**Background**

A company that hires out outdoor exhibits to parks and garden shows wants an animatronic giant grasshopper. It should stop visitors on a path, come alive when they walk up, and move to a new site every few weeks. The maker is a small welding and figure-building shop. It has no hand carver and can't pay for steel moulds. It will build 12 a year.

**Goals**

- The insect's body is at least 4 m long and looks alive from all sides.
- The head turns at least 12° each way, and the antennae rock at least 8° each way.
- Each jaw moves at least 100 mm at its tip. The wing tips rise at least 0.5 m.
- The abdomen breathes at least 20 mm on each side.
- Each motion repeats 10 to 30 times a minute.
- The figure senses a visitor and signals the control box.
- Building cost, without the control box: at most €12,000.

**Constraints**

- It fits a plot 6 m long and 3 m wide, under a 4 m roof, with all its motions.
- Partly dismantled, it rolls through a gate 1.2 m wide with posts 2 m high, on firm ground. Nothing may drag.
- Mass: at most 350 kg.
- It works outdoors in rain, and in gusts of 15 m/s. Each site has ground anchors. The crew strips the figure before a storm.
- Visitors stay behind a rope, but some will reach over it. The closing jaws may press with at most 20 N at the teeth.
- The existing control box stands some metres away. It supplies 24 V and 800 W, runs timed motions without position feedback, and ends in a lead with a 12-pin circular plug.
- Fuses must be reachable on site without cutting the figure's surface.

---

**Carrying an insect that can't stand on its legs**

1. **Loads.** I plan for 280 kg. A gust of 15 m/s gives 0.5 × 1.225 × 15² = 138 Pa, or about 165 Pa with a drag factor of 1.2. On some 5 m² of side that is 830 N, about 1.35 m above the floor: 1,120 N m of tipping moment.

2. **Two posts carry the body, and the legs hang free.** Shared over six legs, 280 kg puts 458 N on each. A front ankle lies about 0.59 m outward and 0.62 m forward of its spigot's end, so the leg's 26.9 × 2.3 mm tube (1,008 mm³) would take 269 N m of bending and 285 N m of twist: about 362 MPa combined, above the 355 MPa yield of S355. Thicker legs would stand, but wouldn't roll. So two posts of 60 × 60 × 3 mm tube rise from a wheeled frame to a spine of the same tube.

3. **The base is 840 mm wide.** With every caster and brake pedal turned outward it needs 0.95 m of the gate. The casters' contact points can swing in to 0.35 m from the middle, so the weight resists tipping with 280 × 9.81 × 0.35 = 960 N m. That is less than the gust's moment, so the rails are strapped to the site's anchors. A wider base would help, but would show more beside the body and leave less room in the gate.

4. **Legs and wings come off.** The feet span about 2.6 m. Each leg ends in a square spigot, drawn onto its socket's floor by two M10 bolts from below. Square matters most at the hind legs: about 25 kg, centred some 0.8 m behind the hip, twists the spigot with about 200 N m, which a round one would leave to its bolts.

**A skin that breathes, without a carver**

5. **Moulded self-skinning foam.** Carved sponge under silicone would look right and flex, but needs a carver for every figure. A glass-fibre body needs none, but can't breathe. Foam poured cold in glass-fibre shells, in its ground colour, needs one master, and its cheap moulds serve each year's 12 sets. This serves the cost aim most. The body splits along its middle plane so that each half leaves its mould.

6. **The cage.** Twelve hoops and six stringers of 6 mm S355 rod hold the foam. The hoops hang on cross stays. Hollows between the hoops leave the foam lighter and more flexible.

7. **The flanks breathe, not the whole abdomen.** The rear post enters the abdomen, so it can't swing. Instead, two rib loops of 12 mm rod on each side press the foam outward, midway between two hoops 840 mm apart. A second, low stay keeps each of these hoops from spreading.

**Five motions that can't overrun**

8. **Cranks that turn all round.** Linear actuators could do the work: the wings need a 34 mm stroke at a 195 mm lever. But they must reverse at each end, which takes switches or feedback that the control box doesn't read. With a crank, the linkage sets the travel. Worm gearmotors hold their pose without brakes. Four are alike (15 N m, 25 rpm); the wings' motor is slower (28 N m, 13 rpm).

| Motion | Crank / lever, mm | Travel | Torque needed | Rated torque at mid stroke |
|---|---|---|---|---|
| Head | 39 / 150 | ±15° | about 14 N m to reverse an estimated 8 kg m², plus lip friction | 15 × 150/39 = 58 N m |
| Antennae | 17 / 97 | ±10° | about 30 N m for both, in a gust | 86 N m |
| Wings | 17 / 195 | 10° | 2 × 10 kg × 9.81 × 1.2 m = 235 N m in still air, less the spring | 321 N m |
| Flanks | 17 / 330 | about 6° | about 22 N m each, an estimate | 291 N m for both |
| Jaws | 20 / 150 | about 17° | 2.8 N m each, against the springs | about 112 N m for both |

9. **Wings.** A spring drawn out by 95 mm at 5.7 N/mm pulls with 541 N on a 110 mm arm and takes up to 60 N m off the motor. Each wing is a flat-tube rim and spar under 0.5 mm polycarbonate film, with veins of 0.61 mm sheet. In a gust 1.4 m² takes about 235 N, some 1.6 m from the shaft: 376 N m. As the wing slopes, about 330 N m of this bends the shaft and 175 N m twists it, on top of 118 N m from the wing's weight. A 25 mm shaft of S355 (1,534 mm³) would then see about 270 MPa and yield at about 17 m/s, only (17/15)² = 1.28 times the planned gust's force, where 1.5 is usual. So the shaft is 30 mm: 270 × (25/30)³ = 156 MPa. Its bearings and the wings' 45 mm stubs are sized to match. A key turns each wing with the shaft, and one bolt along the shaft holds it. The 32 mm key is too short: in that gust 118 + 175 = 293 N m bears on 24 × 3 mm of the stub's keyway, with about 271 MPa against the 235 MPa yield of its S235. A 50 mm key, in longer keyways, would bring this to 155 MPa.

10. **Head.** Its 25 mm upright shaft runs in two flange bearings 208 mm apart. The hub sits between them on a sleeve, which puts the head's weight on the lower bearing's inner ring.

11. **Jaws that a hand can stop.** A jaw driven both ways could press as hard as its motor. Here a 100 mm acetal roller on the crank only opens the jaws, and springs close them. Open, a spring pulls with 65 mm × 0.62 N/mm = 40 N at 70 mm: 2.8 N m, or 12.6 N at the top tooth, 222 mm down. The head's floor closes off the drive from below, and only the jaws' steel cores pass its slots.

**Keeping leads and water in their place**

12. The harness enters the rear post through a 12-pin IP67 socket and runs along the spine to a junction board with a fuse for each motor. Three leads enter the head in a free loop, tied at the mast and on a peg in the head, so its swing bends no plug. Cloth boots seal the antennae, and rubber lips wipe the neck. The jaw slots drain the head, and a 20 mm hole drains the belly.

**Making it**

- Tube and bar: sawn. Rod, wing tubes and the tubes of the front and middle legs: bent. Plates: laser-cut, mostly 4.76 and 7.94 mm. Stand, skeleton, head frame, wing frames and leg cores are welded.
- Shafts are bright bar, cut to length, so that only their ends, holes and keyways need machining.
- Foam: moulded; legs, feet, jaws and antennae are poured round their steel cores.
- Bought: gearmotors, housed bearings, rod ends, springs, braked casters rated at 150 kg, infrared sensor, zips, connectors.

**Putting it together**

1. Weld the stand. Weld the skeleton aside, then onto the posts, and paint.
2. Fit casters, junction board, flank grids, wing drive and neck.
3. Hang the head frame, then fit its antenna and jaw drives.
4. Tie the leads and run the bare mechanism.
5. Glue on the body foam, then the face; fit boots and antennae; close the head with cheeks and eyes.
6. Fit wings and legs, then the neck shield and the two zipped belly flaps.

For service, the front flap opens below the fuses, and the shield lifts off its hook-and-loop tape above the head's motor.

**Check against the brief**

Two changes called for below, at the legs and at the wings' keys, are still missing from the model that follows. They hold up the release.

- Body length: met, 4.6 m.
- Plot and roof: met; about 5.4 × 2.6 m and 3.5 m high, with the motions.
- Gate: met, 0.95 m with legs and wings off; the antennae spread wider, but only above the 2 m posts. The legs' silicone seams must be slit and closed again.
- Nothing drags: to be tested. The hind claws are 51 mm up unloaded; their legs' sag is estimated at 30 mm.
- Mass: 280 kg estimated, and some 10 kg more with the stronger legs; to be weighed.
- Head ±15°, antennae ±10°, jaw tips about 150 mm, wing tips 0.6 m: met.
- Breathing: about 29 mm at the ribs; what shows outside is to be tested. Foam stiffer than about 0.6 MPa could overload the rib welds, so a sample has to be measured before the bodies are moulded.
- Pace: 25 a minute at rated load, wings 13. Lightly loaded, the faster motors could reach 25 × 80/(80 − 15) = 31, over the 30 allowed, so the box's timing must include pauses.
- Visitor signal: met by the sensor in the forehead.
- Jaw force: met by calculation, 12.6 N at the teeth of the 20 N allowed, if the springs are ordered with less than 23 N of initial tension.
- Gusts: missed until the wings have their longer keys; then to be tested, strapped down. A side gust can add about 175 N m to the wings' load, which takes their motor past its rated torque for a moment: about 350 N m against 321 N m, which the box's limit of 12 A, over twice the rated current, covers. The wing shaft would yield at about 22 m/s, so the wings come off before a storm. That is (22/15)² = 2.15 times the planned gust's force.
- Rain: to be tested. The motors are only IP53 and rely on the skin.
- Power: met; five motors at 5 A take 600 W of the 800 W, and 768 W while one starts at 12 A.
- Fuses: met, behind a zip.
- Cost: not costed, so the €12,000 isn't shown; parts and hours have to be priced before release. Reused moulds, stock tube and four equal motors serve it.

Two more weak spots remain. A front or middle leg yields under about 45 kg at its knee, so the rope must keep climbers off. A rope won't stop everyone, so before release these legs' tubes, spigots and sockets must be made strong enough to carry a grown climber. That need is missed. At a middle knee, 1.5 × 100 kg puts about 800 N m of bending and 800 N m of twist on the tube's inner end, about 1,060 N m combined, and the tube yields at 358 N m. For a tube three times as strong, the weld, the spigot, the socket's floor and its bolts have to be worked out, and so has a way for the leads past a larger front socket. The antenna and jaw drives lie behind glued cheeks, whose seams must be slit for a repair.

design.py (build123d, millimetres) builds the pieces and their assembly, and ends with product, the parts list, where each made piece names the folder of its shop programs. Its other words: bodies: what moves as one, the first standing still; joins: how the copies of a body hold; joints: a tree, each at 0 in the pose drawn; loops: pins that close a linkage; followers: pushed along until they touch; springs: their two ends; cables: drawn only; order: each copy with the way it comes from, and how far; show: about six seconds of the product at work; slings: cloth or cord fast to two bodies; yearly: how many are made in a year; spec: the ratings, loads, sizes and flows of such a product; drives: what moves each axis. Part 1 of 4:

FILE: design.py
"""Giant animatronic grasshopper: foam skin on a welded skeleton, five worm gearmotors, on a wheeled stand."""

import math
from collections import defaultdict, namedtuple
from functools import cache

from build123d import *


# ==== Sizes

# ---- Stock
TUBE, TUBE_WALL, RAIL_WALL, TUBE_CORNER = 60, 3, 2, 5
PLATE, LEVER, PAD, CRANK = 4.76, 7.94, 9.53, 15.88
ROD, CAGE_ROD, STAY, BUTT_GAP, WELD_SINK = 8, 6, 10, 0.6, 0.048
SLIP, REAMED_SLIP, SHAFT_CHAMFER = 0.1, 0.03, 1
M8_FIT, M10_FIT, M10_CLEAR = 8 + SLIP, 10 + SLIP, 11    # a fit, where the bolt serves as a pin

# ---- Stand
BASE_LENGTH, BASE_WIDTH, BASE_TOP = 2700, 840, 200
POST_SPACING = BASE_LENGTH - TUBE
CASTER_PLATE, CASTER_BOLTS, CASTER_INSET = (80, 100), (60, 80), (36, 46)
WHEEL, WHEEL_WIDTH, CASTER_TRAIL, CASTER_SHEET = 100, 32, 32, 3
CASTER_HEIGHT = BASE_TOP - TUBE - PAD
CASTERS_TURNED = (-40, -25, 60, 75)
SOCKET_Z, SOCKET_BORE, SOCKET_SCREWS, GLAND_Z, GROMMET_HOLE = 300, 25, 31, 1060, 25       # harness in the rear post

# ---- Skeleton
SPINE_Z, SPINE_END, HANGER = 1220, 3330, 140
SPINE_TOP, SPINE_UNDER = SPINE_Z + TUBE / 2, SPINE_Z - TUBE / 2
POST_LENGTH = SPINE_UNDER - BASE_TOP
Hoop = namedtuple("Hoop", "y width low height")         # over the rod
HOOPS = [Hoop(-215, 480, 1210, 650), Hoop(130, 580, 1030, 780), Hoop(350, 580, 1005, 780), Hoop(580, 580, 975, 780),
         Hoop(910, 580, 930, 780), Hoop(1235, 580, 875, 780), Hoop(1410, 580, 830, 820), Hoop(1590, 580, 800, 820),
         Hoop(2430, 580, 755, 720), Hoop(2800, 500, 785, 640), Hoop(3105, 390, 835, 530), Hoop(3320, 290, 900, 415)]
ROOM_ENDS = (Hoop(-325, 400, 1335, 520), Hoop(3560, 160, 1022, 218))
BAY_WIDER, BAY_HIGHER, BAY_RAMP = 18, 6, 45             # the foam is hollowed between the hoops, so that it is light and breathes easily
CROWN, SHOULDER, BILGE, KEEL = 0, 60, 120, 180          # the stringers' angles from the top
STRINGERS = {"Crown": CROWN, "Left shoulder": SHOULDER, "Right shoulder": -SHOULDER, "Left bilge": BILGE, "Right bilge": -BILGE, "Keel": KEEL}
STRINGER_BEND, STRINGER_OVERHANG, KEEL_HOOPS = 100, 12, slice(5, 9)

# ---- Body: rows of (y, half width, underside, top, fullness, height of the widest line)
BODY = [
    (-320, 260, 1268, 1912, 2.2, 1560), (-275, 279, 1220, 1921, 2.2, 1520), (-170, 303, 1140, 1912, 2.2, 1440),
    (0, 330, 1022, 1892, 2.3, 1370), (160, 347, 980, 1863, 2.3, 1340), (400, 353, 955, 1818, 2.3, 1315),
    (620, 350, 940, 1785, 2.3, 1290), (800, 345, 920, 1765, 2.3, 1270), (1000, 340, 880, 1745, 2.3, 1250),
    (1280, 340, 825, 1710, 2.3, 1215), (1645, 345, 752, 1655, 2.3, 1170), (2010, 345, 712, 1595, 2.3, 1130),
    (2375, 332, 708, 1535, 2.3, 1100), (2740, 297, 745, 1470, 2.3, 1090), (3105, 237, 803, 1402, 2.2, 1095),
    (3320, 187, 862, 1355, 2.1, 1105), (3480, 140, 948, 1305, 2, 1125), (3640, 82, 1030, 1238, 2, 1135),
    (3755, 22, 1108, 1162, 2, 1135)]
WAIST, SEGMENT, SEGMENTS = 1280, 365, 6                 # the abdomen's first ring, their pitch and number
GROOVE, GROOVE_DEPTH = 20, 8
THORAX_SEAMS = [                                        # (y, z) on the flank
    [(395, 1570), (335, 1450), (370, 1290), (500, 1200), (620, 1100), (690, 1010)],
    [(480, 1660), (560, 1520), (660, 1395), (750, 1315)],
    [(610, 1725), (790, 1555), (965, 1465)],
    [(1000, 1690), (1000, 1500), (995, 1340)]]
SIDE_LINE = [(1300, 1085), (1645, 995), (2010, 935), (2375, 928), (2740, 950), (3105, 985), (3400, 1030), (3585, 1092)]
SPIRACLE, SPIRACLE_DEPTH = 60, 9
SPIRACLES = [(925, 1370), (1750, 1235), (2070, 1150), (2070, 1045), (2440, 1110), (2800, 1085), (3165, 1075)]
HIP_FOLD, TAIL_FOLD = (76, 13), [(3560, 1010), (3600, 1060), (3625, 1120), (3620, 1190)]         # ring and bead radius; (y, z)
HATCH = [(-190, 2000), (-190, 1690), (270, 1690), (420, 2000)]          # under the shield
BELLY_FLAP, REAR_FLAP, FLAP_WIDTH = (270, 1220), (1670, 1985), 320      # service flaps
ZIP_CHAIN, TAPE_WIDTH, TAPE_THICK = 6, 30, 2            # their zips, and the shield's hook-and-loop tape
KEY_HOLE = 28                                           # under each front leg's bolts
DRAIN, DRAIN_AT = 20, 2455                              # at the belly's lowest point

# ---- Neck shield
SHIELD_THICK, SHIELD_RIM, SHIELD_RIM_PROUD = 24, 52, 10
SHIELD_EDGE = [(-286, 2000), (-290, 1800), (-292, 1640), (-280, 1500), (-212, 1414), (-50, 1392), (140, 1392),
               (262, 1478), (360, 1630), (470, 1728), (585, 1790), (760, 1890)]
SHIELD_GROOVES = (-95, 125)

# ---- Neck and head: rows of (z, half width, face, back, fullness)
NECK_Y, NECK_Z, HEAD_TURNED, HEAD_SWING = -380, 1605, -9, 15.5
COLLAR_WIDE, COLLAR_HIGH, COLLAR_WALL, COLLAR_FRONT, COLLAR_GAP = 255, 315, 42, -502, 6
NECK_LIP_Y, NECK_LIP, NECK_LIP_THICK, NECK_LIP_PRESS = -432, 21, 1.5, 1     # it closes the gap
HEAD = [
    (1195, 288, -735, -462, 3), (1250, 318, -770, -440, 2.9), (1320, 344, -803, -416, 2.8),
    (1420, 360, -838, -392, 2.7), (1520, 364, -858, -378, 2.6), (1650, 356, -862, -370, 2.6),
    (1760, 336, -850, -364, 2.6), (1850, 305, -826, -362, 2.5), (1930, 246, -782, -368, 2.4),
    (1985, 172, -705, -395, 2.2), (2012, 98, -630, -445, 2), (2023, 30, -565, -505, 2)]
HEAD_SEAM = -585
HEAD_FLOOR = 1256                                       # it roofs the jaw holes, and the feet of the bulkhead back it
HEAD_ROOM = [(-790, 170, 1420, 1830, 150), (-700, 262, HEAD_FLOOR, 1905, 200), (-600, 275, HEAD_FLOOR, 1955, 220),
             (-570, 275, HEAD_FLOOR, 1955, 220), (-490, 235, 1265, 1915, 195)]    # (y, half width, floor, roof, its radius)
HEAD_ROOM_CORNER = 70
BROW, CHEEK_RIM, RIDGE = 42, 34, 26
BROW_LINE = [(205, 1835), (226, 1720), (232, 1600), (208, 1522), (110, 1502)]           # (x, z) on the face
RIDGE_LINE = [(72, 1975), (80, 1860), (80, 1730), (74, 1610)]
CLYPEUS_RIDGE = [(182, 1468), (128, 1436), (86, 1374)]
FACE_GROOVES = [[(-182, 1358), (0, 1354), (182, 1358)], [(0, 1470), (0, 1422), (0, 1374)]]
CLYPEUS_SIDE = [(208, 1488), (203, 1440), (194, 1385)]
LIP_PAD = ((72, -746, 1236), (96, 46, 114), (18, 0, 4))                                 # centre, half axes, turn
JAW_PAD = ((254, -722, 1345), (70, 62, 112), (10, -8, 36))
LIP_RIDGE = ((0, -759, 1232), (24, 42, 108), (18, 0, 0))
CHEEK_LINE = [(-815, 1545), (-770, 1478), (-680, 1410), (-590, 1345), (-520, 1330), (-475, 1400), (-458, 1560),
              (-445, 1730), (-428, 1860), (-430, 1950)]                                 # (y, z) on the side
JAW_RING = [(-660, 1232), (-600, 1236), (-550, 1238), (-500, 1246)]
EYE_AT, EYE_SIZE, EYE_TILT = (250, -574, 1800), (146, 134, 188), -25
EYE_WRINKLES, EYE_WRINKLE_PITCH, EYE_WRINKLE = 5, 36, [(0.6, -95), (1, -10), (0.7, 80)]  # (share of the pitch, height) from the eye's middle
SENSOR_Z, SENSOR_Y, SENSOR, SENSOR_NECK = 1839, -812, 66, 30

# ---- Drives: each crank turns all round, and its rod rocks a lever
MOTOR_SHAFT, MOTOR_KEY, KEYWAY, MOTOR_BOLTS, MOTOR_NOSE = 16, 5, 10.3, 76, 30     # key and keyway DIN 6885
MOTOR_PLUG = Vector(0, -25, -72)
MOTOR_RATING, SLOW_MOTOR_RATING = (15, 80, 150), (28, 150, 78)          # N m rated and at stall, degrees a second
CRANK_BACK, CRANK_WIDTH, SHORT_THROW, LONG_THROW = 14, 42, 17, 39
BALL, SPACER, ROD_END_REACH, ROD_END_THREAD = 14, 6, 43, 22             # rod end SI10: M10, eye 10
ROD_SCREWED_IN = 15.5
STANDOUT = LEVER / 2 + SPACER + BALL / 2                # from a lever's middle to its rod
ROD_PLANE = CRANK_BACK + CRANK + SPACER + BALL / 2      # from a motor's face to its rod
Pivot = namedtuple("Pivot", "pin shoulder thread thread_length head key seat collar play")      # a shoulder screw ISO 7379 in a bush
JAW_PIVOT = Pivot(16, 25, 12, 18, (24, 11), 8, 22, 30, 0.25)
ROLLER_PIVOT = JAW_PIVOT._replace(shoulder=40)
BUSH_FLANGE, BUSH_PRESS = 4, 0.06
Spring = namedtuple("Spring", "length coil wire twist")                 # as drawn, over its hooks, which stand at this twist

NECK_SHAFT, NECK_SHAFT_LENGTH, NECK_COLUMN, NECK_COLUMN_Y = 25, 260, 160, -270
NECK_BEARING_BOLTS, HUB, HUB_BORE, HUB_LENGTH, HUB_BOLTS = 70, 50, NECK_SHAFT + REAMED_SLIP, 100, 50        # flange bearing UCF205
THRUST_SLEEVE = (34, 4)                                 # precision tube EN 10305
NECK_TOP, NECK_BEAM = NECK_Z + TUBE / 2, -NECK_COLUMN_Y - TUBE
HEAD_ROCKER, HEAD_ROD, HEAD_ARM, HEAD_ARM_WALL = 150, 250, 40, 2.5
HEAD_MOTOR = Vector(145, NECK_Y + HEAD_ROD, NECK_TOP)
HUB_Z = NECK_TOP + ROD_PLANE - STANDOUT - LEVER / 2 - HUB_LENGTH / 2
BULKHEAD_Y = HEAD_SEAM - STANDOUT - ROD_PLANE           # its front face
HEAD_ARM_LENGTH = NECK_Y - HUB / 2 - BULKHEAD_Y - PLATE
HEAD_BOW, HEAD_STAY_ROD, BOW_FOOT, FACE_BOW_Z, BOW_SUNK, JAW_LEAD_Z = 10, 14, 1330, 1515, 2, 1535

Block = namedtuple("Block", "height bolts length foot")                 # pillow blocks UCP202 and SY 30 TF
SMALL_BLOCK, LARGE_BLOCK = Block(30.2, 95, 127, 14), Block(42.9, 117.5, 152, 17)
RING_FACES = {15: (-12.7, 18.3), 25: (-14.3, 19.8), 30: (-15.9, 22.2)}  # the inserts UC202, UC205 and YAR 206
ANTENNA_SHAFT, ANTENNA_BLOCKS, ANTENNA_LEVER, ANTENNA_LEVER_DOWN, ANTENNA_ROD = 15, 120, 97, 20, 160
ANTENNA_MOTOR_X, ANTENNA_SPRING_PIN = -70, 6            # ISO 8752
ANTENNA_SOCKET, ANTENNA_SOCKET_SPAN, ANTENNA_FOOT, ANTENNA_SCREWS = 30, (-18, 82), 20, (40, 66)

JAW_X, JAW_Z, JAW_ARM, JAW_ARM_WIDTH, JAW_THROW, JAW_ROLLER, JAW_SWING = 165, 1275, 150, 24, 20, 100, 18
JAW_MOTOR_Z = JAW_Z + JAW_THROW + math.sqrt(((JAW_ROLLER + JAW_ARM_WIDTH) / 2) ** 2 - (JAW_X - JAW_ARM) ** 2)
JAW_SPRING, JAW_SPRING_ARM, JAW_SPRING_HOLE, JAW_PEG = Spring(150, 16, 1.6, 90), 70, 6, [(0, 0), (76, 0), (96, 20)]
JAW_POST, JAW_POST_LENGTH = 25, HEAD_SEAM - LEVER / 2 - BUSH_FLANGE - JAW_PIVOT.play - BULKHEAD_Y - PLATE

WING_SHAFT, WING_SHAFT_LENGTH, WING_BLOCKS, WING_ROCKER, WING_ROD = 30, 400, 95, 195, 200
WING_STUB, WING_STUB_FROM, STUB_WEB, STUB_COUNTERBORE, STUB_RELIEF = 45, 120, 12, 26, 10
STUB_DEPTH, WING_HOLE = WING_SHAFT_LENGTH / 2 - WING_STUB_FROM, WING_STUB - 1       # the skin hugs the greased stub
WING_KEY, WING_KEY_X, KEY_SUNK, STUB_KEYWAY = (8, 7, 32), 138, 4, (18.3, 38)        # DIN 6885; the keyway's reach from the axis, and length
WING_SPRING, SPRING_ARM, SPRING_HOLE = Spring(345, 36, 5, 0), 110, 12
EYE_BOLT, EYE_BOLT_HEAD = 200, (18, 12)                 # DIN 444 M10
SLEEVE, SLEEVE_PROUD = (16, 10.5), 2                    # through the spine, so that its nuts clamp solid steel

FLANK_X, FLANK_Z, FLANK_BAR, FLANK_BAR_LENGTH, FLANK_SWING = 205, 1310, 20, 420, 6.2
FLANK_BLOCK, FLANK_SCREW = Block(8, 71, 90, 8), 11      # self-aligning flange bearing KFL004
FLANK_Y = WAIST + 2 * SEGMENT
FLANK_LEVER_Y, FLANK_LONG_ARM, FLANK_SHORT_ARM, FLANK_ROD = 1850, 330, 70, 220
FLANK_RIB, FLANK_RIB_ROD, FLANK_RIB_PITCH, FLANK_RAIL_Z = [(90, -90), (90, -280), (75, -322)], 12, 90, 1060
FLANK_HOOPS = slice(7, 9)                               # the foam breathes between these two; a low stay keeps each from spreading
FLANK_RAIL = 3 * FLANK_RIB_PITCH + 20
YOKE_INSIDE = FLANK_BAR_LENGTH / 2 + 3

BOARD, BOARD_SCREWS, BOARD_Y, BOARD_THICK, BOARD_CORNER, BOARD_SPACER = (90, 170), (80, 160), 780, 1.6, 3, 10
BOARD_PITCH, BOARD_PLUG_X, PLUG_HEIGHT = 22, 33, 12     # Molex Mini-Fit Jr. headers
CHANNELS = {name: (BOARD_PLUG_X, (k - 2) * BOARD_PITCH) for k, name in enumerate(("flank", "wing", "head", "jaw", "antenna", "sensor"))}
HARNESS_PLUG, EARTH_SCREW, LUG_THICK = (0, -70), (-38, -100), 0.8
HARNESS, LEAD, SENSOR_LEAD, HARNESS_X, LEAD_X, LEAD_Z, LEAD_PITCH = 12, 7, 4, -36.5, 34, 1205, 9        # along the spine's sides
FRONT_TIES, REAR_TIES, TIE = (200, 395), (1170, 1500, 1750), (4.8, 1.2)
MAST_TIE_Z, NECK_LOOP_Z = 1370, 1425                    # the head's leads hang between a tie on the mast and one on a peg in the head
LEAD_PEG, LEAD_PEG_X, LEAD_PEG_Z = [(0, 0), (70, 0), (142, -54), (142, -80)], 24, 1525      # its end turns away from the leads
PEG_TIE = 15                                            # from the peg's last bend
PEG_LANES = {"antenna": (-3.5, 6.7, LEAD), "jaw": (3.5, 6.7, LEAD), "sensor": (6, 1.7, SENSOR_LEAD)}    # (x, up, d) about the peg

# ---- Antennae: corners of each core, in the frame of its socket
ANTENNA_X, ANTENNA_Y, ANTENNA_Z = 195, BULKHEAD_Y - SMALL_BLOCK.height, 1770
ANTENNA_SPLAY, ANTENNA_LEAN, ANTENNA_SWING = 10, 10, 10.2
ANTENNA_CORE, ANTENNA_BEND, ANTENNA_ROOT, ANTENNA_TIP, ANTENNA_RINGS = 12, 300, 54, 34, 20
LEFT_ANTENNA = ((0, 0, 360), (35, 90, 750), (140, 220, 1200), (305, 425, 1680))
RIGHT_ANTENNA = ((0, 0, 315), (-20, 0, 440), (75, -5, 750), (255, 130, 1200), (455, 205, 1650))
SCAPE = [(105, 19), (160, 21), (200, 26), (235, 34), (262, 33), (278, 25)]      # (height, radius)
ANTENNA_SLOT, ANTENNA_SLOT_AT = (100, 56), (218, -700)
BOOT, BOOT_HEIGHT, BOOT_TILT, BOOT_TURN, BOOT_THICK = 136, 144, 30, 32, 1.5

# ---- Mouthparts: rows of (z, half depth, inner edge, outer edge, fullness) from the pin
MANDIBLE = [(-500, 10, 18, 38, 2), (-470, 30, 2, 58, 2), (-400, 52, -14, 80, 2.1), (-320, 68, -30, 90, 2.2),
            (-230, 86, -62, 92, 2.3), (-150, 98, -92, 92, 2.4), (-95, 98, -92, 88, 2.4), (-52, 88, -70, 78, 2.4)]
JAW_BLADE, JAW_BLADE_ROOT, JAW_BLADE_TIP = 300, 44, (20, 34)            # the steel core leaves the tip soft
TEETH = [(-14, -392), (-27, -335), (-45, -278), (-66, -222)]
MANDIBLE_CREASE, MANDIBLE_FOLD = [(-22, -150), (-4, -230), (14, -320), (26, -420)], -125        # (x, z); z
JAW_HOLE = (156, 116, 110)                              # centre x, half width, half depth
JAW_HOLE_Z, JAW_ROOF, JAW_SLOT = 1185, 8, (72, 12)      # only the steel core passes the roof; its slot drains the head
PALP_AT, PALP_PLUG = (272, -470, 1258), (14, 38)
PALP = [((0, 0), 17), ((28, -115), 19), ((20, -220), 20), ((-8, -312), 19), ((-54, -386), 17), ((-120, -430), 13)]

# ---- Legs: each lies in a plane through its root, turned by yaw and tilt; joints are (along, up) in that plane
Leg = namedtuple("Leg", "root yaw tilt joints radii tube bend spines seat")
FRONT_LEG = Leg((365, 0, 1270), -64, 8, ((0, 0), (128, -290), (658, -429), (757, -965)),
                ((30, 46, 47), (31, 46, 50), (36, 45, 47)), (26.9, 2.3), 55, 6, 30)
MIDDLE_LEG = Leg((320, 440, 1080), 51, -6, ((0, 0), (165, -92), (706, -118), (925, -918)),
                 ((42, 50, 50), (42, 60, 56), (36, 47, 50)), (26.9, 2.3), 55, 8, 30)
HIND_LEG = Leg((497, 1115, 1115), 87, 1, ((0, 0), (1610, 1140), (1872, -1000)),
               (None, (46, 56, 57)), (40, 1.5), None, 14, 86)       # unloaded: its weight lowers the claws by 30 of their 50 above the floor
HIP_BALL, HIP_CUP = 62, (55, 70, 60)                    # the middle leg's ball lies in a cup: its radii and depth
KNEE_SWELLING = (52, 46, 140)                           # the top of a hind shin: its radii and length
HIPS = [(FRONT_LEG, (-70, 0, 0), (92, 112, 100), 0), (MIDDLE_LEG, (-75, 0, 14), (100, 100, 92), 0),
        (HIND_LEG, (-205, -110, 25), (150, 245, 155), -20)]     # the thorax's swellings: shift from the root, half axes, rake
SMALL_SPIGOT, LARGE_SPIGOT, SOCKET_PLAY, SOCKET_LENGTH, LEG_BOLTS = 30, 50, 4, 120, (65, 125)   # square
SPIGOT_LENGTH, SPIGOT_NOSE, NUT_BAR, SOCKET_PAD = 200, 30, (36, 112), (46, 96)
THIGH_TUBE, THIGH_WALL, THIGH_OVERRUN, THIGH_VENT, HIP_PLATE = 50, 2, (50, 20), 8, (86, 76)
THIGH = [(-178, 26, -15, 65, 2), (-140, 60, -88, 122, 2.3), (-60, 85, -145, 162, 2.6), (60, 95, -172, 170, 2.8),
         (260, 96, -177, 163, 2.8), (660, 82, -126, 128, 2.8), (1130, 63, -68, 108, 2.8), (1560, 53, -42, 98, 2.7),
         (1750, 55, -46, 101, 2.5), (1880, 68, -66, 112, 2.2), (1975, 68, -78, 110, 2.1), (2040, 46, -50, 80, 2),
         (2062, 14, -5, 35, 2)]
THIGH_RIM = [*((s, 0.38) for s in range(1800, 299, -150)), (190, 0.38), (100, 0.38), (30, 0.38), (-25, 0.36), (-70, 0.31), (-100, 0.18)]
THIGH_BEAD, CHEVRON, CHEVRONS, CHEVRON_PITCH, KNEE_PIT = 26, 20, 17, 92, (1915, 0, 40)
SPINE_PLUG, SPINE_SUNK, SPINE_LONG, SPINE_RAKE, SPINE_ROWS = 18, 12, 48, 22, 35

# ---- Feet: (along, up, radius) from the end of the shin to the claws' tips; half their fork; how far each is turned
Foot = namedtuple("Foot", "line fork left right")
FRONT_FOOT = Foot(((0, -24, 27), (135, -42, 27), (270, -30, 29), (325, -95, 31), (378, -186, 6)), 66, 52, -4)
MIDDLE_FOOT = Foot(((0, -24, 29), (210, -52, 30), (350, -20, 28), (455, -18, 25), (535, -145, 6)), 55, 38, 0)
HIND_FOOT = Foot(((0, -24, 31), (320, -70, 30), (420, -72, 28), (570, -89, 26), (690, -139, 6)), 45, -8, 0)
FOOT_CORE, FOOT_BEND, FOOT_STEM, PLUG_LENGTH, PLUG_COLLAR, PLUG_PLAY = 12, 18, 65, 50, 4, 1.3

# ---- Wings: corners (along, up, radius) of the rim, from where the shaft meets the wing's plane
WING_AT, WING_YAW, WING_TILT, WING_LIFT = (305, 780, 1620), 94.4, -28, 10
WING = [(-172, 264, 32), (300, 222, 4000), (2750, -205, 3000), (3230, -345, 900), (3500, -478, 40), (3130, -595, 900),
        (2650, -610, 2000), (1100, -362, 4000), (380, -270, 700), (0, -95, 500), (-172, 140, 40)]
WING_TIP, VEIN_SHEET, WING_FILM = 4, 0.61, 0.5
RIM_WIDE, RIM_DEEP, RIM_WALL, RIM_CORNER = 10, 25, 1, 1.5               # flat tube, on edge to the film
SPAR_WIDE, SPAR_DEEP, SPAR_WALL, SPAR_CORNER = 15, 40, 1.2, 2
SPAR_ROOT, SPAR_KNEE, SPAR_END, SPAR_BEND = (10, 70), 800, 2100, 2000   # from its knee on it runs under the upper rim
VEIN_ROWS, ROOT_CELLS, VEIN, VEIN_FAN, VEIN_SWEEP, CELL = 9, 6, 3, 1500, 0.85, (130, 55)        # from the fan on they sweep down; cells at root and tip
ROOT_PLATE, ROOT_FORK = [(64, 246), (20, 250), (-26, 90), (-36, -44), (42, -106), (52, 10)], (150, 20)
WING_BOLT_HOLE = 35                                     # through film and root plate

X, Y, Z = Vector(1, 0, 0), Vector(0, 1, 0), Vector(0, 0, 1)
FAR = 6000
ALL = (-FAR, FAR)
SIDES, NAMES = (1, -1), ("Left", "Right")


# ==== Sculpting
def oval(plane, station, half, low, high, full, widest=None, halved=False, seam=0):
    """A section square to the plane's normal: half wide along its x, low to high along its y; full 2 is an ellipse."""
    widest = (low + high) / 2 if widest is None else widest
    points = []
    for k in range(seam, seam + (13 if halved else 24)):
        across, up = math.sin(k * math.pi / 12), -math.cos(k * math.pi / 12)
        reach = (abs(across) ** full + abs(up) ** full) ** (-1 / full)
        points.append(plane.from_local_coords((half * across * reach, widest + up * reach * (high - widest if up > 0 else widest - low), station)))
    if halved:
        start = plane.x_dir * (points[1] - points[0]).dot(plane.x_dir)
        return Wire([Edge.make_spline(points, [start, -start], parameters=list(range(13)), scale=False), Edge.make_line(points[-1], points[0])])
    return Wire([Edge.make_spline(points, periodic=True, parameters=list(range(25)))])


def between(rows, station):
    """The row at a station, on straight lines between the given ones."""
    a, b = next(((a, b) for a, b in zip(rows, rows[1:]) if station <= b[0]), rows[-2:])
    return [u + (v - u) * (station - a[0]) / (b[0] - a[0]) for u, v in zip(a, b)]


def even(rows, count):
    """Rows at even steps, on curves through the given ones that never overshoot them."""
    steps = [math.hypot(b[0] - a[0], max(abs(v - u) for u, v in zip(a[1:4], b[1:4]))) for a, b in zip(rows, rows[1:])]
    rates = [[(v - u) / h for u, v in zip(a, b)] for a, b, h in zip(rows, rows[1:], steps)]
    slopes = [rates[0], *([2 * p * q / (p + q) if p * q > 0 else 0 for p, q in zip(a, b)] for a, b in zip(rates, rates[1:])), rates[-1]]
    out = []
    for i in range(count):
        s, k = i * sum(steps) / (count - 1), 0
        while k < len(steps) - 1 and s > steps[k]:
            s, k = s - steps[k], k + 1
        t, h = s / steps[k], steps[k]
        out.append([(1 + 2 * t) * (1 - t) ** 2 * a + t * (1 - t) ** 2 * h * p + t * t * (3 - 2 * t) * b + t * t * (t - 1) * h * q
                    for a, b, p, q in zip(rows[k], rows[k + 1], slopes[k], slopes[k + 1])])
    return out


def lofted(rows, plane, count=24, **how):
    return Solid.make_loft([oval(plane, *row, **how) for row in even(rows, count)])


def egg(centre, size, turn=(0, 0, 0)):
    """An ellipsoid with these three half axes."""
    a, b, c = size
    stretch = Matrix([[a / 100, 0, 0, 0], [0, b / 100, 0, 0], [0, 0, c / 100, 0], [0, 0, 0, 1]])
    return Location(centre, turn) * Solid.make_sphere(100).rotate(Axis.Z, 97).transform_geometry(stretch)


def spindle(start, end, radii, knob=2):
    """A round limb that starts inside a joint and ends in a ball: its radius at the start, in the middle and of the ball."""
    start, end = Vector(start), Vector(end)
    way = (end - start).normalized()
    aside = Y if abs(way.Y) < 0.001 else way.cross(Z).normalized()
    out = aside.rotate(Axis((0, 0, 0), way), 40)
    side = [start + (end - start) * (k / 2) + out * r for k, r in enumerate((*radii[:2], radii[2] - knob))]
    limb = Solid.revolve(Face(Wire.make_polygon([end, start, *side])), 360, Axis(start, way))
    return [Plane(origin=end, z_dir=aside.rotate(Axis((0, 0, 0), way), 15)) * Solid.make_sphere(radii[2]), limb]


def skin_point(skin, point, way):
    """Where a ray from far outside, through the point, meets the skin, and the outward normal there."""
    way = Vector(way)
    hit, normal = skin.find_intersection_points(Axis(Vector(point) - way * FAR, way))[0]
    return hit, normal * (-1 if normal.dot(way) > 0 else 1)


def on_skin(skin, point, way, sunk=0):
    hit, normal = skin_point(skin, point, way)
    return hit - normal * sunk


def swept(path, d, wall=0):
    """A rod, or a tube of that wall, along the path."""
    start = Plane(path @ 0, z_dir=path % 0)
    bore = [Wire.make_circle(d / 2 - wall, start)] if wall else []
    return Solid.sweep(Face(Wire.make_circle(d / 2, start), bore), path)


def relief(spots, width, heights, round_top=True):
    """A ridge through spots (point, normal) of a skin, so wide there and so high above it; its foot lies under the skin."""
    path, rings, high = Edge.make_spline([p for p, _ in spots], parameters=list(range(len(spots)))), [], max(heights)
    for (point, normal), height in zip(spots, heights):
        side, top = path.tangent_at(point).cross(normal).normalized() * width, point + normal * height
        if round_top:
            a, b = (top - normal * (2 * high) + side * way for way in (0.7, -0.7))
            rings.append(Wire([Edge.make_bezier(a, top + normal * (2 * high), b), Edge.make_line(b, a)]))
        else:
            rings.append(Wire.make_polygon([top - normal * (2 * high) + side, top, top - normal * (2 * high) - side]))
    return Solid.make_loft(rings)


def along(line, steps):
    guide = Edge.make_spline([Vector(p) for p in line])
    return [guide @ (k / steps) for k in range(steps + 1)]


def bead(skin, line, way, width, height):
    """A round ridge along a line seen on the skin; its ends fade out."""
    return relief([skin_point(skin, p, way) for p in line], width, [-2, *[height] * (len(line) - 2), -2])


def groove(skin, line, way, width=GROOVE, depth=GROOVE_DEPTH):
    """A V-groove along a line seen on the skin; its ends fade out."""
    spots = [skin_point(skin, p, way) for p in line]
    return relief([(p, -n) for p, n in spots], width, [-2, *[depth] * (len(line) - 2), -2], False)


def block(x, y, z):
    return Solid.make_box(x[1] - x[0], y[1] - y[0], z[1] - z[0], Plane((x[0], y[0], z[0])))


def bar(start, end, d):
    start, end = Vector(start), Vector(end)
    return Solid.make_cylinder(d / 2, (end - start).length, Plane(start, z_dir=end - start))


def across(outline):
    """All that lies behind an outline drawn in (y, z)."""
    return Solid.extrude(Plane.YZ.offset(-1000) * Face(outline), (2000, 0, 0))


def pair(*shapes):
    return [*shapes, *(shape.mirror(Plane.YZ) for shape in shapes)]


def mirrored(shape, plane=Plane.YZ):
    with BuildPart() as part:
        add(shape)
        mirror(about=plane, mode=Mode.REPLACE)
    return part.part


def side_view(line):
    return [(0, y, z) for y, z in line]


def front_view(line):
    return [(x, 0, z) for x, z in line]


FROM_LEFT, FROM_FRONT = -X, Y
ALONG_BODY = Plane((0, 0, 0), x_dir=(1, 0, 0), z_dir=(0, -1, 0))
ALONG_LIMB = Plane((0, 0, 0), x_dir=(0, 1, 0), z_dir=(1, 0, 0))


@cache
def body_loft(grown=0, halved=True):
    rows = [(-y, half + grown, low - grown, high + grown, full, widest) for y, half, low, high, full, widest in BODY]
    return lofted(rows, ALONG_BODY, 34, halved=halved)


def hoop_outline(hoop, grown=0):
    with BuildSketch(Plane.XZ.offset(-hoop.y)) as outline:
        with Locations((0, hoop.low + hoop.height / 2)):
            SlotOverall(hoop.height + 2 * grown, hoop.width + 2 * grown, rotation=90)
    return outline.sketch.face().outer_wire()


def bay(front, back):
    """The room's two outlines between neighbouring hoops."""
    outlines = [Hoop(*between([front, back], y)) for y in (front.y + BAY_RAMP, back.y - BAY_RAMP)]
    return [Hoop(y, width + BAY_WIDER, low - BAY_HIGHER / 2, height + BAY_HIGHER) for y, width, low, height in outlines]


@cache
def body_room(grown=0):
    """The room inside the foam, which the hoops span."""
    outlines = sorted([*ROOM_ENDS, *HOOPS, *(outline for ends in zip(HOOPS, HOOPS[1:]) for outline in bay(*ends))])
    return Solid.make_loft([hoop_outline(hoop, grown) for hoop in outlines], ruled=True)


def ring_groove(y, grown=0):
    """The groove round the left of the body at y."""
    _, half, low, high, full, widest = between(even(BODY, 200), y)
    ring = oval(ALONG_BODY, -y, half + grown, low - grown, high + grown, full, widest).edge()
    steps = [(k - 1) / 32 % 1 for k in range(19)]
    return relief([(ring @ u, (ring % u).cross(Y)) for u in steps], GROOVE, [GROOVE_DEPTH] * len(steps), False)


def post_hole(y):
    return block((-TUBE / 2 - 1, TUBE / 2 + 1), (y - TUBE / 2 - 1, y + TUBE / 2 + 1), (600, 1200))


def flap_opening(front, back, grown=0):
    with BuildPart() as opening:
        with BuildSketch(Plane.XY.offset(700)):
            with Locations((0, (front + back) / 2)):
                RectangleRounded(FLAP_WIDTH + 2 * grown, back - front + 2 * grown, 60 + grown)
        extrude(amount=500)
    return opening.part


def hatch(grown=0):
    with BuildSketch() as outline:
        Polygon(*HATCH, align=None)
        if grown:
            offset(amount=grown)
    return across(outline.sketch.face().outer_wire())


KEY_HOLES = [(Vector(x, FRONT_LEG.root[1], 1015), Vector(x, FRONT_LEG.root[1], 1150)) for x in LEG_BOLTS]


def spiracles(front, back):
    return [Pos(on_skin(body_loft(), (0, y, z), FROM_LEFT, SPIRACLE_DEPTH - SPIRACLE / 2)) * Solid.make_sphere(SPIRACLE / 2)
            for y, z in SPIRACLES if front < y < back]


def leg_seat(leg):
    """The x of the flat on which a leg meets the thorax."""
    return leg.root[0] - leg.seat


@cache
def thorax_blank():
    fold = Plane((leg_seat(FRONT_LEG) + 3, *FRONT_LEG.root[1:]), z_dir=X) * Solid.make_torus(*HIP_FOLD)
    with BuildPart() as thorax:
        add(body_loft() & block(ALL, (-FAR, WAIST), ALL))
        add([groove(body_loft(), along(side_view(line), 10), FROM_LEFT) for line in THORAX_SEAMS] + spiracles(0, WAIST), mode=Mode.SUBTRACT)
        for leg, shift, size, rake in HIPS:
            add(egg(Vector(leg.root) + shift, size, (rake, 0, 0)) & block((0, leg_seat(leg)), ALL, ALL))
        add(fold)
        add(Solid.make_cone(*HIP_CUP, Plane((leg_seat(MIDDLE_LEG), *MIDDLE_LEG.root[1:]), z_dir=X)), mode=Mode.SUBTRACT)
        add(body_room(), mode=Mode.SUBTRACT)
        add([hatch(), flap_opening(*BELLY_FLAP), post_hole(0)], mode=Mode.SUBTRACT)
        add([bar((100, *leg.root[1:]), (600, *leg.root[1:]), spigot(leg) + 18) for leg, *_ in HIPS], mode=Mode.SUBTRACT)
        add(bar((100, *WING_AT[1:]), (600, *WING_AT[1:]), WING_HOLE), mode=Mode.SUBTRACT)
    return thorax.part


@cache
def make_left_thorax():
    with BuildPart() as thorax:
        add(thorax_blank())
        add([bar(*ends, KEY_HOLE) for ends in KEY_HOLES], mode=Mode.SUBTRACT)
    return thorax.part


def make_right_thorax():
    return mirrored(make_left_thorax())


@cache
def make_left_abdomen():
    with BuildPart() as abdomen:
        add(body_loft() & block(ALL, (WAIST, FAR), ALL))
        add([ring_groove(WAIST + k * SEGMENT) for k in range(1, SEGMENTS + 1)], mode=Mode.SUBTRACT)
        add(spiracles(WAIST, FAR), mode=Mode.SUBTRACT)
        add(groove(body_loft(), along(side_view(SIDE_LINE), 24), FROM_LEFT, 16, 6), mode=Mode.SUBTRACT)
        add(groove(body_loft(), along(side_view(TAIL_FOLD), 8), FROM_LEFT), mode=Mode.SUBTRACT)
        add(body_room(), mode=Mode.SUBTRACT)
        add([post_hole(POST_SPACING), drain(), flap_opening(*REAR_FLAP)], mode=Mode.SUBTRACT)
    return abdomen.part


def drain():
    return bar((0, DRAIN_AT, 600), (0, DRAIN_AT, 900), DRAIN)


def make_right_abdomen():
    return mirrored(make_left_abdomen())


def make_flap(ends):
    with BuildPart() as flap:
        add(body_loft() & flap_opening(*ends, -ZIP_CHAIN))
        add(body_room(), mode=Mode.SUBTRACT)
        mirror(about=Plane.YZ)
    return flap.part


def make_tape(outside, inside):
    """A band that lies on the skin between two outlines."""
    with BuildPart() as tape:
        add(body_loft(TAPE_THICK) & (outside - inside))
        add(body_loft(), mode=Mode.SUBTRACT)
        mirror(about=Plane.YZ)
    return tape.part


def make_zip(ends):     # shut, without its teeth and slider
    return make_tape(*(flap_opening(*ends, (side * TAPE_WIDTH - ZIP_CHAIN) / 2) for side in SIDES))


def shield_outline():
    edge = Edge.make_spline([Vector(p) for p in SHIELD_EDGE])
    corner = Vector(SHIELD_EDGE[-1][0], SHIELD_EDGE[0][1])
    return across(Wire([edge, Edge.make_line(edge @ 1, corner), Edge.make_line(corner, edge @ 0)]))


def make_neck_shield():
    seat = (body_loft() & shield_outline()).faces().filter_by(GeomType.BSPLINE).sort_by(SortBy.AREA)[-1]
    edge = seat.edges().sort_by(SortBy.LENGTH)[-1]
    spots = [(edge @ (k / 28), seat.normal_at(edge @ (k / 28))) for k in range(29)]
    spots = [(spots[0][0] * 2 - spots[1][0], spots[0][1]), *spots, (spots[-1][0] * 2 - spots[-2][0], spots[-1][1])]
    with BuildPart() as shield:
        add(body_loft(SHIELD_THICK) & shield_outline())
        add([ring_groove(y, SHIELD_THICK) for y in SHIELD_GROOVES], mode=Mode.SUBTRACT)
        add(relief(spots, SHIELD_RIM, [SHIELD_THICK + SHIELD_RIM_PROUD] * len(spots)) & block((0, FAR), (BODY[0][0] + 1, FAR), ALL))
        add(body_loft(), mode=Mode.SUBTRACT)
        mirror(about=Plane.YZ)
    return shield.part


def neck_ball(grown=0, side=1):
    """The neck is round about the head's axis, so the head slides over it."""
    with BuildPart() as ball:
        with BuildSketch(Plane.XZ):
            Ellipse(COLLAR_WIDE + grown, COLLAR_HIGH + grown)
            split(bisect_by=Plane.YZ)
        revolve(axis=Axis.Z)
    return Pos(0, NECK_Y, NECK_Z) * Rot(0, 0, 90 + side * 10) * ball.part


def make_neck_collar():
    with BuildPart() as collar:
        add(neck_ball() & block((0, FAR), (COLLAR_FRONT, BODY[0][0]), ALL))
        add(neck_ball(-COLLAR_WALL), mode=Mode.SUBTRACT)
    return collar.part


def neck_arcs(grown):
    """Round the left of the neck where the lip lies, from the bottom to the top."""
    share = math.sqrt(1 - ((NECK_LIP_Y - NECK_Y) / COLLAR_WIDE) ** 2)
    points = [((COLLAR_WIDE * share + grown) * math.sin(k * math.pi / 16), -(COLLAR_HIGH * share + grown) * math.cos(k * math.pi / 16)) for k in range(17)]
    return Face(Wire([*(Edge.make_three_point_arc(*points[k:k + 3]) for k in range(0, 16, 2)), Edge.make_line(points[-1], points[0])]))


def neck_lip_plane(side):
    return Plane((0, NECK_LIP_Y, NECK_Z), X * side, Y)


def make_neck_lip():
    """It is glued in the back of a cheek, and wipes the collar."""
    with BuildPart() as lip:
        with BuildSketch():
            add(neck_arcs(NECK_LIP))
            add(neck_arcs(-NECK_LIP_PRESS), mode=Mode.SUBTRACT)
        extrude(amount=NECK_LIP_THICK)
    return lip.part


# ==== Head skin, looking straight ahead
@cache
def head_loft():
    return lofted([(z, half, -back, -face, full) for z, half, face, back, full in HEAD], Plane((0, 0, 0), (1, 0, 0), (0, 0, 1)).rotated((0, 0, 180)), 26, seam=1)


def arch_outline(y, half, floor, roof, radius, grown=0):
    with BuildSketch(Plane.XZ.offset(-y)) as outline:
        with Locations((0, (floor + roof) / 2)):
            Rectangle(2 * (half + grown), roof - floor + 2 * grown)
        fillet(outline.vertices().group_by(Axis.Y)[-1], radius + grown)
        fillet(outline.vertices().group_by(Axis.Y)[0], HEAD_ROOM_CORNER + grown)
    return outline.sketch.face().outer_wire()


@cache
def head_room(grown=0):
    return Solid.make_loft([arch_outline(*row, grown) for row in HEAD_ROOM], ruled=True)


def jaw_holes():
    """They are roofed, so that no hand reaches the jaws' drive."""
    with BuildPart() as holes:
        with BuildSketch(Plane.XY.offset(JAW_HOLE_Z)):
            with Locations((JAW_HOLE[0], HEAD_SEAM), (-JAW_HOLE[0], HEAD_SEAM)):
                Ellipse(*JAW_HOLE[1:], rotation=0)
        extrude(amount=HEAD_FLOOR - JAW_ROOF - JAW_HOLE_Z)
        with BuildSketch(Plane.XY.offset(JAW_HOLE_Z)):
            with Locations(*((side * JAW_X, HEAD_SEAM) for side in SIDES)):
                SlotOverall(*JAW_SLOT)
        extrude(amount=JAW_Z - JAW_HOLE_Z)
    return holes.solids()


def antenna_place(side):
    return Pos(side * ANTENNA_X, ANTENNA_Y, ANTENNA_Z) * Rot(ANTENNA_LEAN, side * ANTENNA_SPLAY, 0)


def boot_plane(side):
    """The skin round an antenna, which leans from its normal toward +x."""
    turned_out = Rot(0, 0, 90 + side * (90 - BOOT_TURN)) * Rot(0, -BOOT_TILT, 0)
    return Plane(antenna_place(side) * Pos(0, 0, BOOT_HEIGHT) * turned_out)


def boot_seat(side):
    """Face and eye leave the boot free, and with it the antenna's whole stroke."""
    return Solid.make_cone(BOOT / 2 + 1, BOOT / 2 + 13, 60, boot_plane(side))


def antenna_slots():
    with BuildPart() as slots:
        with BuildSketch(Plane.XY.offset(ANTENNA_Z)):
            with Locations(*((side * ANTENNA_SLOT_AT[0], ANTENNA_SLOT_AT[1]) for side in SIDES)):
                SlotOverall(*ANTENNA_SLOT, rotation=90)
        extrude(amount=400)
    return list(slots.solids())


@cache
def head_shell():
    skin = head_loft()
    brow = [*BROW_LINE, (0, BROW_LINE[-1][1] - 5), *((-x, z) for x, z in reversed(BROW_LINE))]
    with BuildPart() as head:
        add(skin)
        add([groove(skin, along(front_view(line), 6), FROM_FRONT) for line in FACE_GROOVES], mode=Mode.SUBTRACT)
        add(pair(groove(skin, along(side_view(JAW_RING), 8), FROM_LEFT), groove(skin, along(front_view(CLYPEUS_SIDE), 6), FROM_FRONT, 14, 6)), mode=Mode.SUBTRACT)
        for pad in (LIP_PAD, JAW_PAD):
            for side in pair(egg(*pad)):
                add(side)
        add(egg(*LIP_RIDGE))
        add(bead(skin, along(front_view(brow), 24), FROM_FRONT, BROW, 15))
        add(pair(bead(skin, along(side_view(CHEEK_LINE), 20), FROM_LEFT, CHEEK_RIM, 12)))
        add(pair(*(bead(skin, along(front_view(line), 6), FROM_FRONT, RIDGE, 8) for line in (RIDGE_LINE, CLYPEUS_RIDGE))))
        add(head_room(), mode=Mode.SUBTRACT)
        add(jaw_holes(), mode=Mode.SUBTRACT)
    return head.part


def sensor_seat():
    return [bar((0, -FAR, SENSOR_Z), (0, SENSOR_Y, SENSOR_Z), SENSOR), bar((0, SENSOR_Y, SENSOR_Z), (0, -700, SENSOR_Z), SENSOR_NECK)]


def make_face_mask():
    with BuildPart() as face:
        add(head_shell() & block(ALL, (-FAR, HEAD_SEAM), ALL))
        add([boot_seat(side) for side in SIDES], mode=Mode.SUBTRACT)
        add(antenna_slots() + sensor_seat(), mode=Mode.SUBTRACT)
    return face.part


def make_cheek(side):
    with BuildPart() as cheek:
        add(head_shell() & block((0, FAR), (HEAD_SEAM, FAR), ALL))
        if side < 0:
            mirror(about=Plane.YZ, mode=Mode.REPLACE)
        add([neck_ball(COLLAR_GAP, side), Pos(side * PALP_AT[0], *PALP_AT[1:]) * palp_root()], mode=Mode.SUBTRACT)
        extrude(neck_lip_plane(side) * neck_arcs(NECK_LIP + 1), amount=100, dir=Y, mode=Mode.SUBTRACT)
    return cheek.part


@cache
def eye_ball():
    ball = egg(EYE_AT, EYE_SIZE, (0, EYE_TILT, 0))
    offsets = [(k - (EYE_WRINKLES - 1) / 2) * EYE_WRINKLE_PITCH for k in range(EYE_WRINKLES)]
    wrinkles = [[(EYE_AT[1] + aside * share, EYE_AT[2] + up) for share, up in EYE_WRINKLE] for aside in offsets]
    with BuildPart() as eye:
        add(ball)
        add([groove(ball, along(side_view(line), 6), FROM_LEFT, 10, 4) for line in wrinkles] + [boot_seat(1)], mode=Mode.SUBTRACT)
    return eye.part


@cache
def make_left_eye():
    with BuildPart() as eye:
        add(eye_ball())
        add(head_loft(), mode=Mode.SUBTRACT)
    return eye.part


def make_right_eye():
    return mirrored(make_left_eye())


def jaw_core_outline():
    """The blade's steel and the arm that works it, about the pin; x is outward."""
    with BuildSketch() as outline:
        Circle(JAW_PIVOT.seat / 2 + 16)
        Polygon((-JAW_BLADE_ROOT / 2, 0), *((x, -JAW_BLADE) for x in JAW_BLADE_TIP), (JAW_BLADE_ROOT / 2, 0), align=None)
        SlotCenterPoint((-JAW_ARM / 2, 0), (0, 0), JAW_ARM_WIDTH)
    return outline.sketch


def make_mandible_core():
    with BuildPart() as core:
        with BuildSketch():
            add(jaw_core_outline())
            Circle(JAW_PIVOT.seat / 2, mode=Mode.SUBTRACT)
            with Locations((-JAW_SPRING_ARM, 0)):
                Circle(JAW_SPRING_HOLE / 2, mode=Mode.SUBTRACT)
        extrude(amount=LEVER)
    return core.part


def mandible_blank():
    skin = lofted([(z, half, -outer, -inner, full) for z, half, inner, outer, full in MANDIBLE], Plane((0, 0, 0), (0, 1, 0), (0, 0, 1)), 16)
    creases = [groove(skin, along(front_view(MANDIBLE_CREASE), 8), Y * side, 14, 5) for side in SIDES]
    spots = [skin_point(skin, Z * MANDIBLE_FOLD, turn(FROM_LEFT, Axis.Z, angle)) for angle in range(-105, 106, 15)]
    fold = relief([(p, -n) for p, n in spots], 14, [-2, *[5] * (len(spots) - 2), -2], False)
    with BuildPart() as blank:
        add(skin)
        add([*creases, fold], mode=Mode.SUBTRACT)
        add([egg((x + 6, 0, z), (26, 15, 19), (0, -30, 0)) for x, z in TEETH])
    return blank.part


def make_mandible():
    with BuildPart() as mandible:
        add(mandible_blank())
        extrude(Plane.XZ * jaw_core_outline(), amount=LEVER / 2, both=True, mode=Mode.SUBTRACT)
    return mandible.part


def palp_root():
    return Solid.make_sphere(PALP[0][1]).rotate(Axis.Y, 90) + bar((0, 0, 0), (0, -PALP_PLUG[1], 0), PALP_PLUG[0])


def make_palp():
    with BuildPart() as palp:
        add(palp_root())
        for (start, _), (end, radius) in zip(PALP, PALP[1:]):
            add(spindle((0, *start), (0, *end), (10, radius - 2, radius)))
    return palp.part


# ==== Antennae, each along its socket
def bent(corners, radius):
    """The centre line of a rod or tube through these corners."""
    with BuildLine() as line:
        FilletPolyline(*corners, radius=radius)
    return line.wire()


def antenna_line(corners):
    return bent([(0, 0, ANTENNA_FOOT), *corners], ANTENNA_BEND)


def make_antenna_core(corners):
    with BuildPart() as core:
        add(swept(antenna_line(corners), ANTENNA_CORE))
    return core.part


def antenna_blank(corners):
    line, start = antenna_line(corners), SCAPE[-1][0] - ANTENNA_FOOT
    pitch, rings = (line.length - start) / ANTENNA_RINGS, []
    for k in range(ANTENNA_RINGS):
        radius = (ANTENNA_ROOT + (ANTENNA_TIP - ANTENNA_ROOT) * k / (ANTENNA_RINGS - 1)) / 2
        for part, swell in ((0, -3), (0.12, -1), (0.85, 0.5)):
            u = (start + (k + part) * pitch) / line.length
            rings.append(Wire.make_circle(radius + swell, Plane(line @ u, (line % u).cross(Y), line % u)))
    rings.append(Wire.make_circle(ANTENNA_TIP / 4, Plane(line @ 1 + line % 1 * 12, (line % 1).cross(Y), line % 1)))
    return Solid.make_loft(rings, ruled=True)


def make_antenna(corners):
    with BuildPart() as antenna:
        add(antenna_blank(corners))
        add(make_antenna_core(corners), mode=Mode.SUBTRACT)
    return antenna.part


def make_antenna_root():
    with BuildPart() as root:
        with BuildSketch(Plane.XZ):
            with BuildLine():
                Spline(*((r, z) for z, r in SCAPE))
                Polyline(SCAPE[-1][::-1], (ANTENNA_CORE / 2, SCAPE[-1][0]), (ANTENNA_CORE / 2, SCAPE[0][0]), SCAPE[0][::-1])
            make_face()
        revolve(axis=Axis.Z)
    return root.part


def make_antenna_boot():
    """Silicone-coated stretch cloth, glued by its rim on the face and by its edge round the antenna's root, which stretches it by three fifths."""
    root = between(SCAPE, BOOT_HEIGHT)[1] - 1
    with BuildPart() as boot:
        with BuildSketch():
            Circle(BOOT / 2)
            SlotOverall(2 * root / math.cos(math.radians(BOOT_TILT)), 2 * root, mode=Mode.SUBTRACT)
        extrude(amount=BOOT_THICK)
    return boot.part


# ==== Legs, in their own planes
def leg_place(leg, side=1):
    x, y, z = leg.root
    return Pos(side * x, y, z) * Rot(0, 0, leg.yaw if side > 0 else 180 - leg.yaw) * Rot(side * leg.tilt, 0, 0)


def leg_joints(leg):
    return [Vector(along, 0, up) for along, up in leg.joints]


def spigot_way(leg):
    """The way into the body, seen from the leg."""
    return Vector((leg_place(leg).inverse() * Pos(Vector(leg.root) - (1, 0, 0))).position)


def shin_way(leg):
    return (leg_joints(leg)[-1] - leg_joints(leg)[-2]).normalized()


def spigot(leg):
    return LARGE_SPIGOT if leg == HIND_LEG else SMALL_SPIGOT


def spigot_plane(leg, side=1):
    """On the socket's bottom: z runs out of the body, x up."""
    return Plane((side * TUBE / 2, *leg.root[1:]), Z, X * side)


def spigot_in_leg(leg):
    return Plane(leg_place(leg).inverse() * spigot_plane(leg).location)


def shin_plane(leg):
    """z runs up the shin from its end."""
    return Plane(leg_joints(leg)[-1], Y.cross(-shin_way(leg)), -shin_way(leg))


def leg_line(leg, overrun=-PLUG_COLLAR):
    """A small leg's tube, from its spigot to the collar of its ankle plug."""
    *joints, ankle = leg_joints(leg)
    return bent([spigot_way(leg) * (leg.root[0] - TUBE / 2 - SPIGOT_LENGTH), *joints, ankle + shin_way(leg) * overrun], leg.bend)


KNEE = leg_joints(HIND_LEG)[1]
THIGH_LENGTH = round(KNEE.length) + sum(THIGH_OVERRUN)
THIGH_PLANE = Plane((0, 0, 0), Y, KNEE).offset(-THIGH_OVERRUN[0])       # y is its upper side
THIGH_UNDERSIDE = Plane(THIGH_PLANE.y_dir * -THIGH_TUBE / 2, z_dir=THIGH_PLANE.y_dir)
SHIN_PLANE = shin_plane(HIND_LEG).offset(PLUG_COLLAR)


def hip_plate_plane(side=1):
    return Plane(Y * side * THIGH_TUBE / 2, KNEE, Y * side)


def butt(start, face):
    """The cut at which a tube that stands on the start plane meets a face, seen from the tube."""
    length = (face.origin - start.origin).dot(face.z_dir) / start.z_dir.dot(face.z_dir)
    return Plane(Z * length, z_dir=start.to_local_coords(start.origin + face.z_dir))


def hip_cut(side):
    return butt(spigot_plane(HIND_LEG, side), Plane(leg_place(HIND_LEG, side) * hip_plate_plane(side).offset(PLATE).location))


SHIN_CUT = butt(SHIN_PLANE, THIGH_UNDERSIDE)
THIGH_VENT_AT = THIGH_PLANE.to_local_coords(SHIN_PLANE.from_local_coords(SHIN_CUT.origin))


def hind_core_room(pinch=0):
    """What the hind leg's welded core takes of its foam."""
    with BuildPart() as room:
        with BuildSketch(THIGH_PLANE.offset(-PLATE)):
            RectangleRounded(THIGH_TUBE, THIGH_TUBE, TUBE_CORNER)
        extrude(amount=THIGH_LENGTH + 2 * PLATE)
        add(hip_plate_plane() * make_hip_plate())
        with BuildSketch(spigot_in_leg(HIND_LEG)):
            RectangleRounded(LARGE_SPIGOT - pinch, LARGE_SPIGOT - pinch, TUBE_CORNER)
        extrude(amount=hip_cut(1).origin.Z + PLATE / 2)
        with BuildSketch(shin_plane(HIND_LEG).offset(-5)):
            Circle(HIND_LEG.tube[0] / 2 - 0.1)
        extrude(amount=(KNEE - shin_plane(HIND_LEG).origin).length)
    return room.part

def thigh_solid():
    """The jumping thigh, along x: a herringbone on both faces, inside a raised rim on the outer one."""
    skin = lofted(THIGH, ALONG_LIMB, 22)
    rows = even(THIGH, 100)

    def level(s, part):
        _, _, low, high, _ = between(rows, s)
        return s, 0, low + (high - low) * part

    rim = [level(s, 0.5 + part) for s, part in THIGH_RIM] + [level(-112, 0.5)] + [level(s, 0.5 - part) for s, part in reversed(THIGH_RIM)]
    chevrons = []
    for k in range(CHEVRONS):
        s = 70 + k * CHEVRON_PITCH
        depth = level(s, 1)[2] - level(s, 0)[2]
        reach = THIGH_RIM[0][1] - THIGH_BEAD / depth
        for way in SIDES:
            line = [level(s + depth * (i - 2) / 16, 0.5 + way * (0.02 + (reach - 0.02) * i / 4)) for i in range(5)]
            chevrons.append(groove(skin, line, FROM_FRONT, CHEVRON))
    with BuildPart() as thigh:
        add(skin)
        add(chevrons + [cut.mirror(Plane.XZ) for cut in chevrons[CHEVRONS:]], mode=Mode.SUBTRACT)
        add([Pos(on_skin(skin, KNEE_PIT, Y * side, SPIRACLE_DEPTH - SPIRACLE / 2)) * Solid.make_sphere(SPIRACLE / 2) for side in SIDES], mode=Mode.SUBTRACT)
        add(bead(skin, rim, FROM_FRONT, THIGH_BEAD, 9))
    return thigh.part


@cache
def leg_blank(leg):
    """A leg's foam with its core in it."""
    joints, inward, down = leg_joints(leg), spigot_way(leg), shin_way(leg)
    with BuildPart() as foam:
        add(Solid.make_sphere(HIP_BALL).rotate(Axis.X, 80) if leg.radii[0] else bar((0, 0, 0), inward * 110, 2 * HIP_BALL))
        for k, (start, end, radii) in enumerate(zip(joints, joints[1:], leg.radii)):
            if radii:
                add(spindle(start, end - down * (radii[-1] * 0.8 * (end == joints[-1])), radii))
            else:
                add(thigh_solid().rotate(Axis.Y, -math.degrees(math.atan2(end.Z, end.X))))
                add(Solid.make_cone(*KNEE_SWELLING, Plane(end, Y, down)))
        add([bar(inward * leg.seat, inward * (leg.seat + 60), 150), bar(joints[-1], joints[-1] + down * 60, 150)], mode=Mode.SUBTRACT)
    return foam.part


def spine_places(leg, side=1):
    """Two staggered rows down the back of the shin; z points out of the skin, x toward the foot."""
    knee, ankle, down = *leg_joints(leg)[-2:], shin_way(leg)
    back = down.cross(Y) * (1 if leg.yaw > 60 else -1)
    places = []
    for k in range(leg.spines):
        part, turn = 0.2 + 0.7 * k / (leg.spines - 1), math.radians(SPINE_ROWS) * (-1) ** k
        out = back * math.cos(turn) + Vector(0, side * math.sin(turn), 0)
        radius = between([(i / 2, r) for i, r in enumerate(leg.radii[-1])], part)[1]
        places.append(Plane(knee + (ankle - knee) * part + out * radius, down, out))
    return places


@cache
def make_leg(leg, side=1):
    if side < 0:
        return mirrored(make_leg(leg), Plane.XZ)
    with BuildPart() as foam:
        add(leg_blank(leg))
        add(hind_core_room() if leg == HIND_LEG else swept(leg_line(leg, 5), leg.tube[0]), mode=Mode.SUBTRACT)
        add([bar(p.origin - p.z_dir * SPINE_SUNK, p.origin + p.z_dir * 20, SPINE_PLUG) for p in spine_places(leg)], mode=Mode.SUBTRACT)
    return foam.part


def make_leg_spine():
    with BuildPart() as spine:
        with BuildSketch():
            Circle(SPINE_PLUG / 2)
        extrude(amount=-SPINE_SUNK)
        with Locations(Location((-1, 0, -4), (0, SPINE_RAKE, 0))):
            Cone(SPINE_PLUG / 2 - 1, 1.5, SPINE_LONG, align=(Align.CENTER, Align.CENTER, Align.MIN))
    return spine.part


def make_leg_core(leg, side=1):
    if side < 0:
        return mirrored(make_leg_core(leg), Plane.XZ)
    with BuildPart() as core:
        add(swept(leg_line(leg), *leg.tube))
    return core.part


SPIGOT_BOLTS = [x - TUBE / 2 for x in LEG_BOLTS]


def floor_holes(d):
    """For a leg's two bolts, which come from below."""
    return [bar(Z * z, Z * z - X * TUBE, d) for z in SPIGOT_BOLTS]


def nose_cut(size):
    """A spigot's nose is slanted, to find the socket; its tip stops on the socket's bottom."""
    return Plane(X * -size / 2).rotated((0, -SPIGOT_NOSE, 0))


def make_leg_spigot():
    with BuildPart() as part:
        Box(SMALL_SPIGOT, SMALL_SPIGOT, SPIGOT_LENGTH, align=(Align.CENTER, Align.CENTER, Align.MIN))
        split(bisect_by=nose_cut(SMALL_SPIGOT))
        add(cross_holes(SPIGOT_BOLTS, 10), mode=Mode.SUBTRACT)
    return part.part


def make_hip_tube(side):
    """The hind leg's spigot."""
    with BuildPart() as tube:
        add(make_box_tube(hip_cut(side).origin.Z + 10, LARGE_SPIGOT))
        split(bisect_by=nose_cut(LARGE_SPIGOT))
        split(bisect_by=hip_cut(side))
        add(floor_holes(M10_CLEAR), mode=Mode.SUBTRACT)
    return tube.part


def make_nut_bar():
    return cut_plate(oblong(5, 5 + NUT_BAR[1], -NUT_BAR[0] / 2, NUT_BAR[0] / 2), PAD, [(z, 0, 10) for z in SPIGOT_BOLTS])


def make_hip_plate():
    w, h = HIP_PLATE
    return cut_plate(oblong(-w / 2, w / 2, -h / 2, h / 2), PLATE)


def make_thigh_tube():
    """It is vented into the shin."""
    with BuildPart() as tube:
        add(make_box_tube(THIGH_LENGTH, THIGH_TUBE, THIGH_WALL))
        add(bar(THIGH_VENT_AT, Z * THIGH_VENT_AT.Z, THIGH_VENT), mode=Mode.SUBTRACT)
    return tube.part


def make_thigh_cap():
    return cut_plate(oblong(-THIGH_TUBE / 2, THIGH_TUBE / 2, -THIGH_TUBE / 2, THIGH_TUBE / 2), PLATE, corner=TUBE_CORNER)


def make_shin_tube():
    with BuildPart() as tube:
        add(make_pipe(SHIN_CUT.origin.Z + 20, *HIND_LEG.tube))
        split(bisect_by=SHIN_CUT, keep=Keep.BOTTOM)
    return tube.part


def plug_diameter(leg):
    return round(leg.tube[0] - 2 * leg.tube[1] - PLUG_PLAY, 1)


def make_ankle_plug(leg):
    """Loose in any stock bore; its collar is welded on the tube's end."""
    with BuildPart() as plug:
        add(turned_ring(plug_diameter(leg), FOOT_CORE + SLIP, PLUG_LENGTH))
        add(make_pipe(PLUG_COLLAR, leg.tube[0], (leg.tube[0] - FOOT_CORE - SLIP) / 2))
    return plug.part


def foot_place(leg, foot, side):
    """z runs up the shin from its end; x along the foot, turned from the leg's plane."""
    return leg_place(leg, side) * shin_plane(leg).location * Rot(0, 0, foot.left if side > 0 else -foot.right)


def foot_line(foot):
    return bent([(0, 0, FOOT_STEM), *((along, 0, up) for along, up, _ in foot.line[:-1])], FOOT_BEND)


def make_foot_core(foot):
    with BuildPart() as core:
        add(swept(foot_line(foot), FOOT_CORE))
    return core.part


def foot_blank(foot):
    points = [Vector(along, 0, up) for along, up, _ in foot.line]
    radii = [r for *_, r in foot.line]
    with BuildPart() as part:
        add(Pos(points[0]) * Solid.make_sphere(radii[0] + 8).rotate(Axis.X, 90))
        for k in range(len(points) - 2):
            add(spindle(points[k], points[k + 1], (radii[k + 1] - 9, radii[k + 1] - 6, radii[k + 1])))
        for side in (1, -1):
            add(spindle(points[-2] + (0, side * 4, 0), points[-1] + (0, side * foot.fork, 0), (radii[-2] - 9, radii[-2] - 10, radii[-1])))
        add(bar((0, 0, 0), (0, 0, 50), 90), mode=Mode.SUBTRACT)
    return part.part


def make_foot(foot):
    with BuildPart() as foam:
        add(foot_blank(foot))
        add(make_foot_core(foot), mode=Mode.SUBTRACT)
    return foam.part
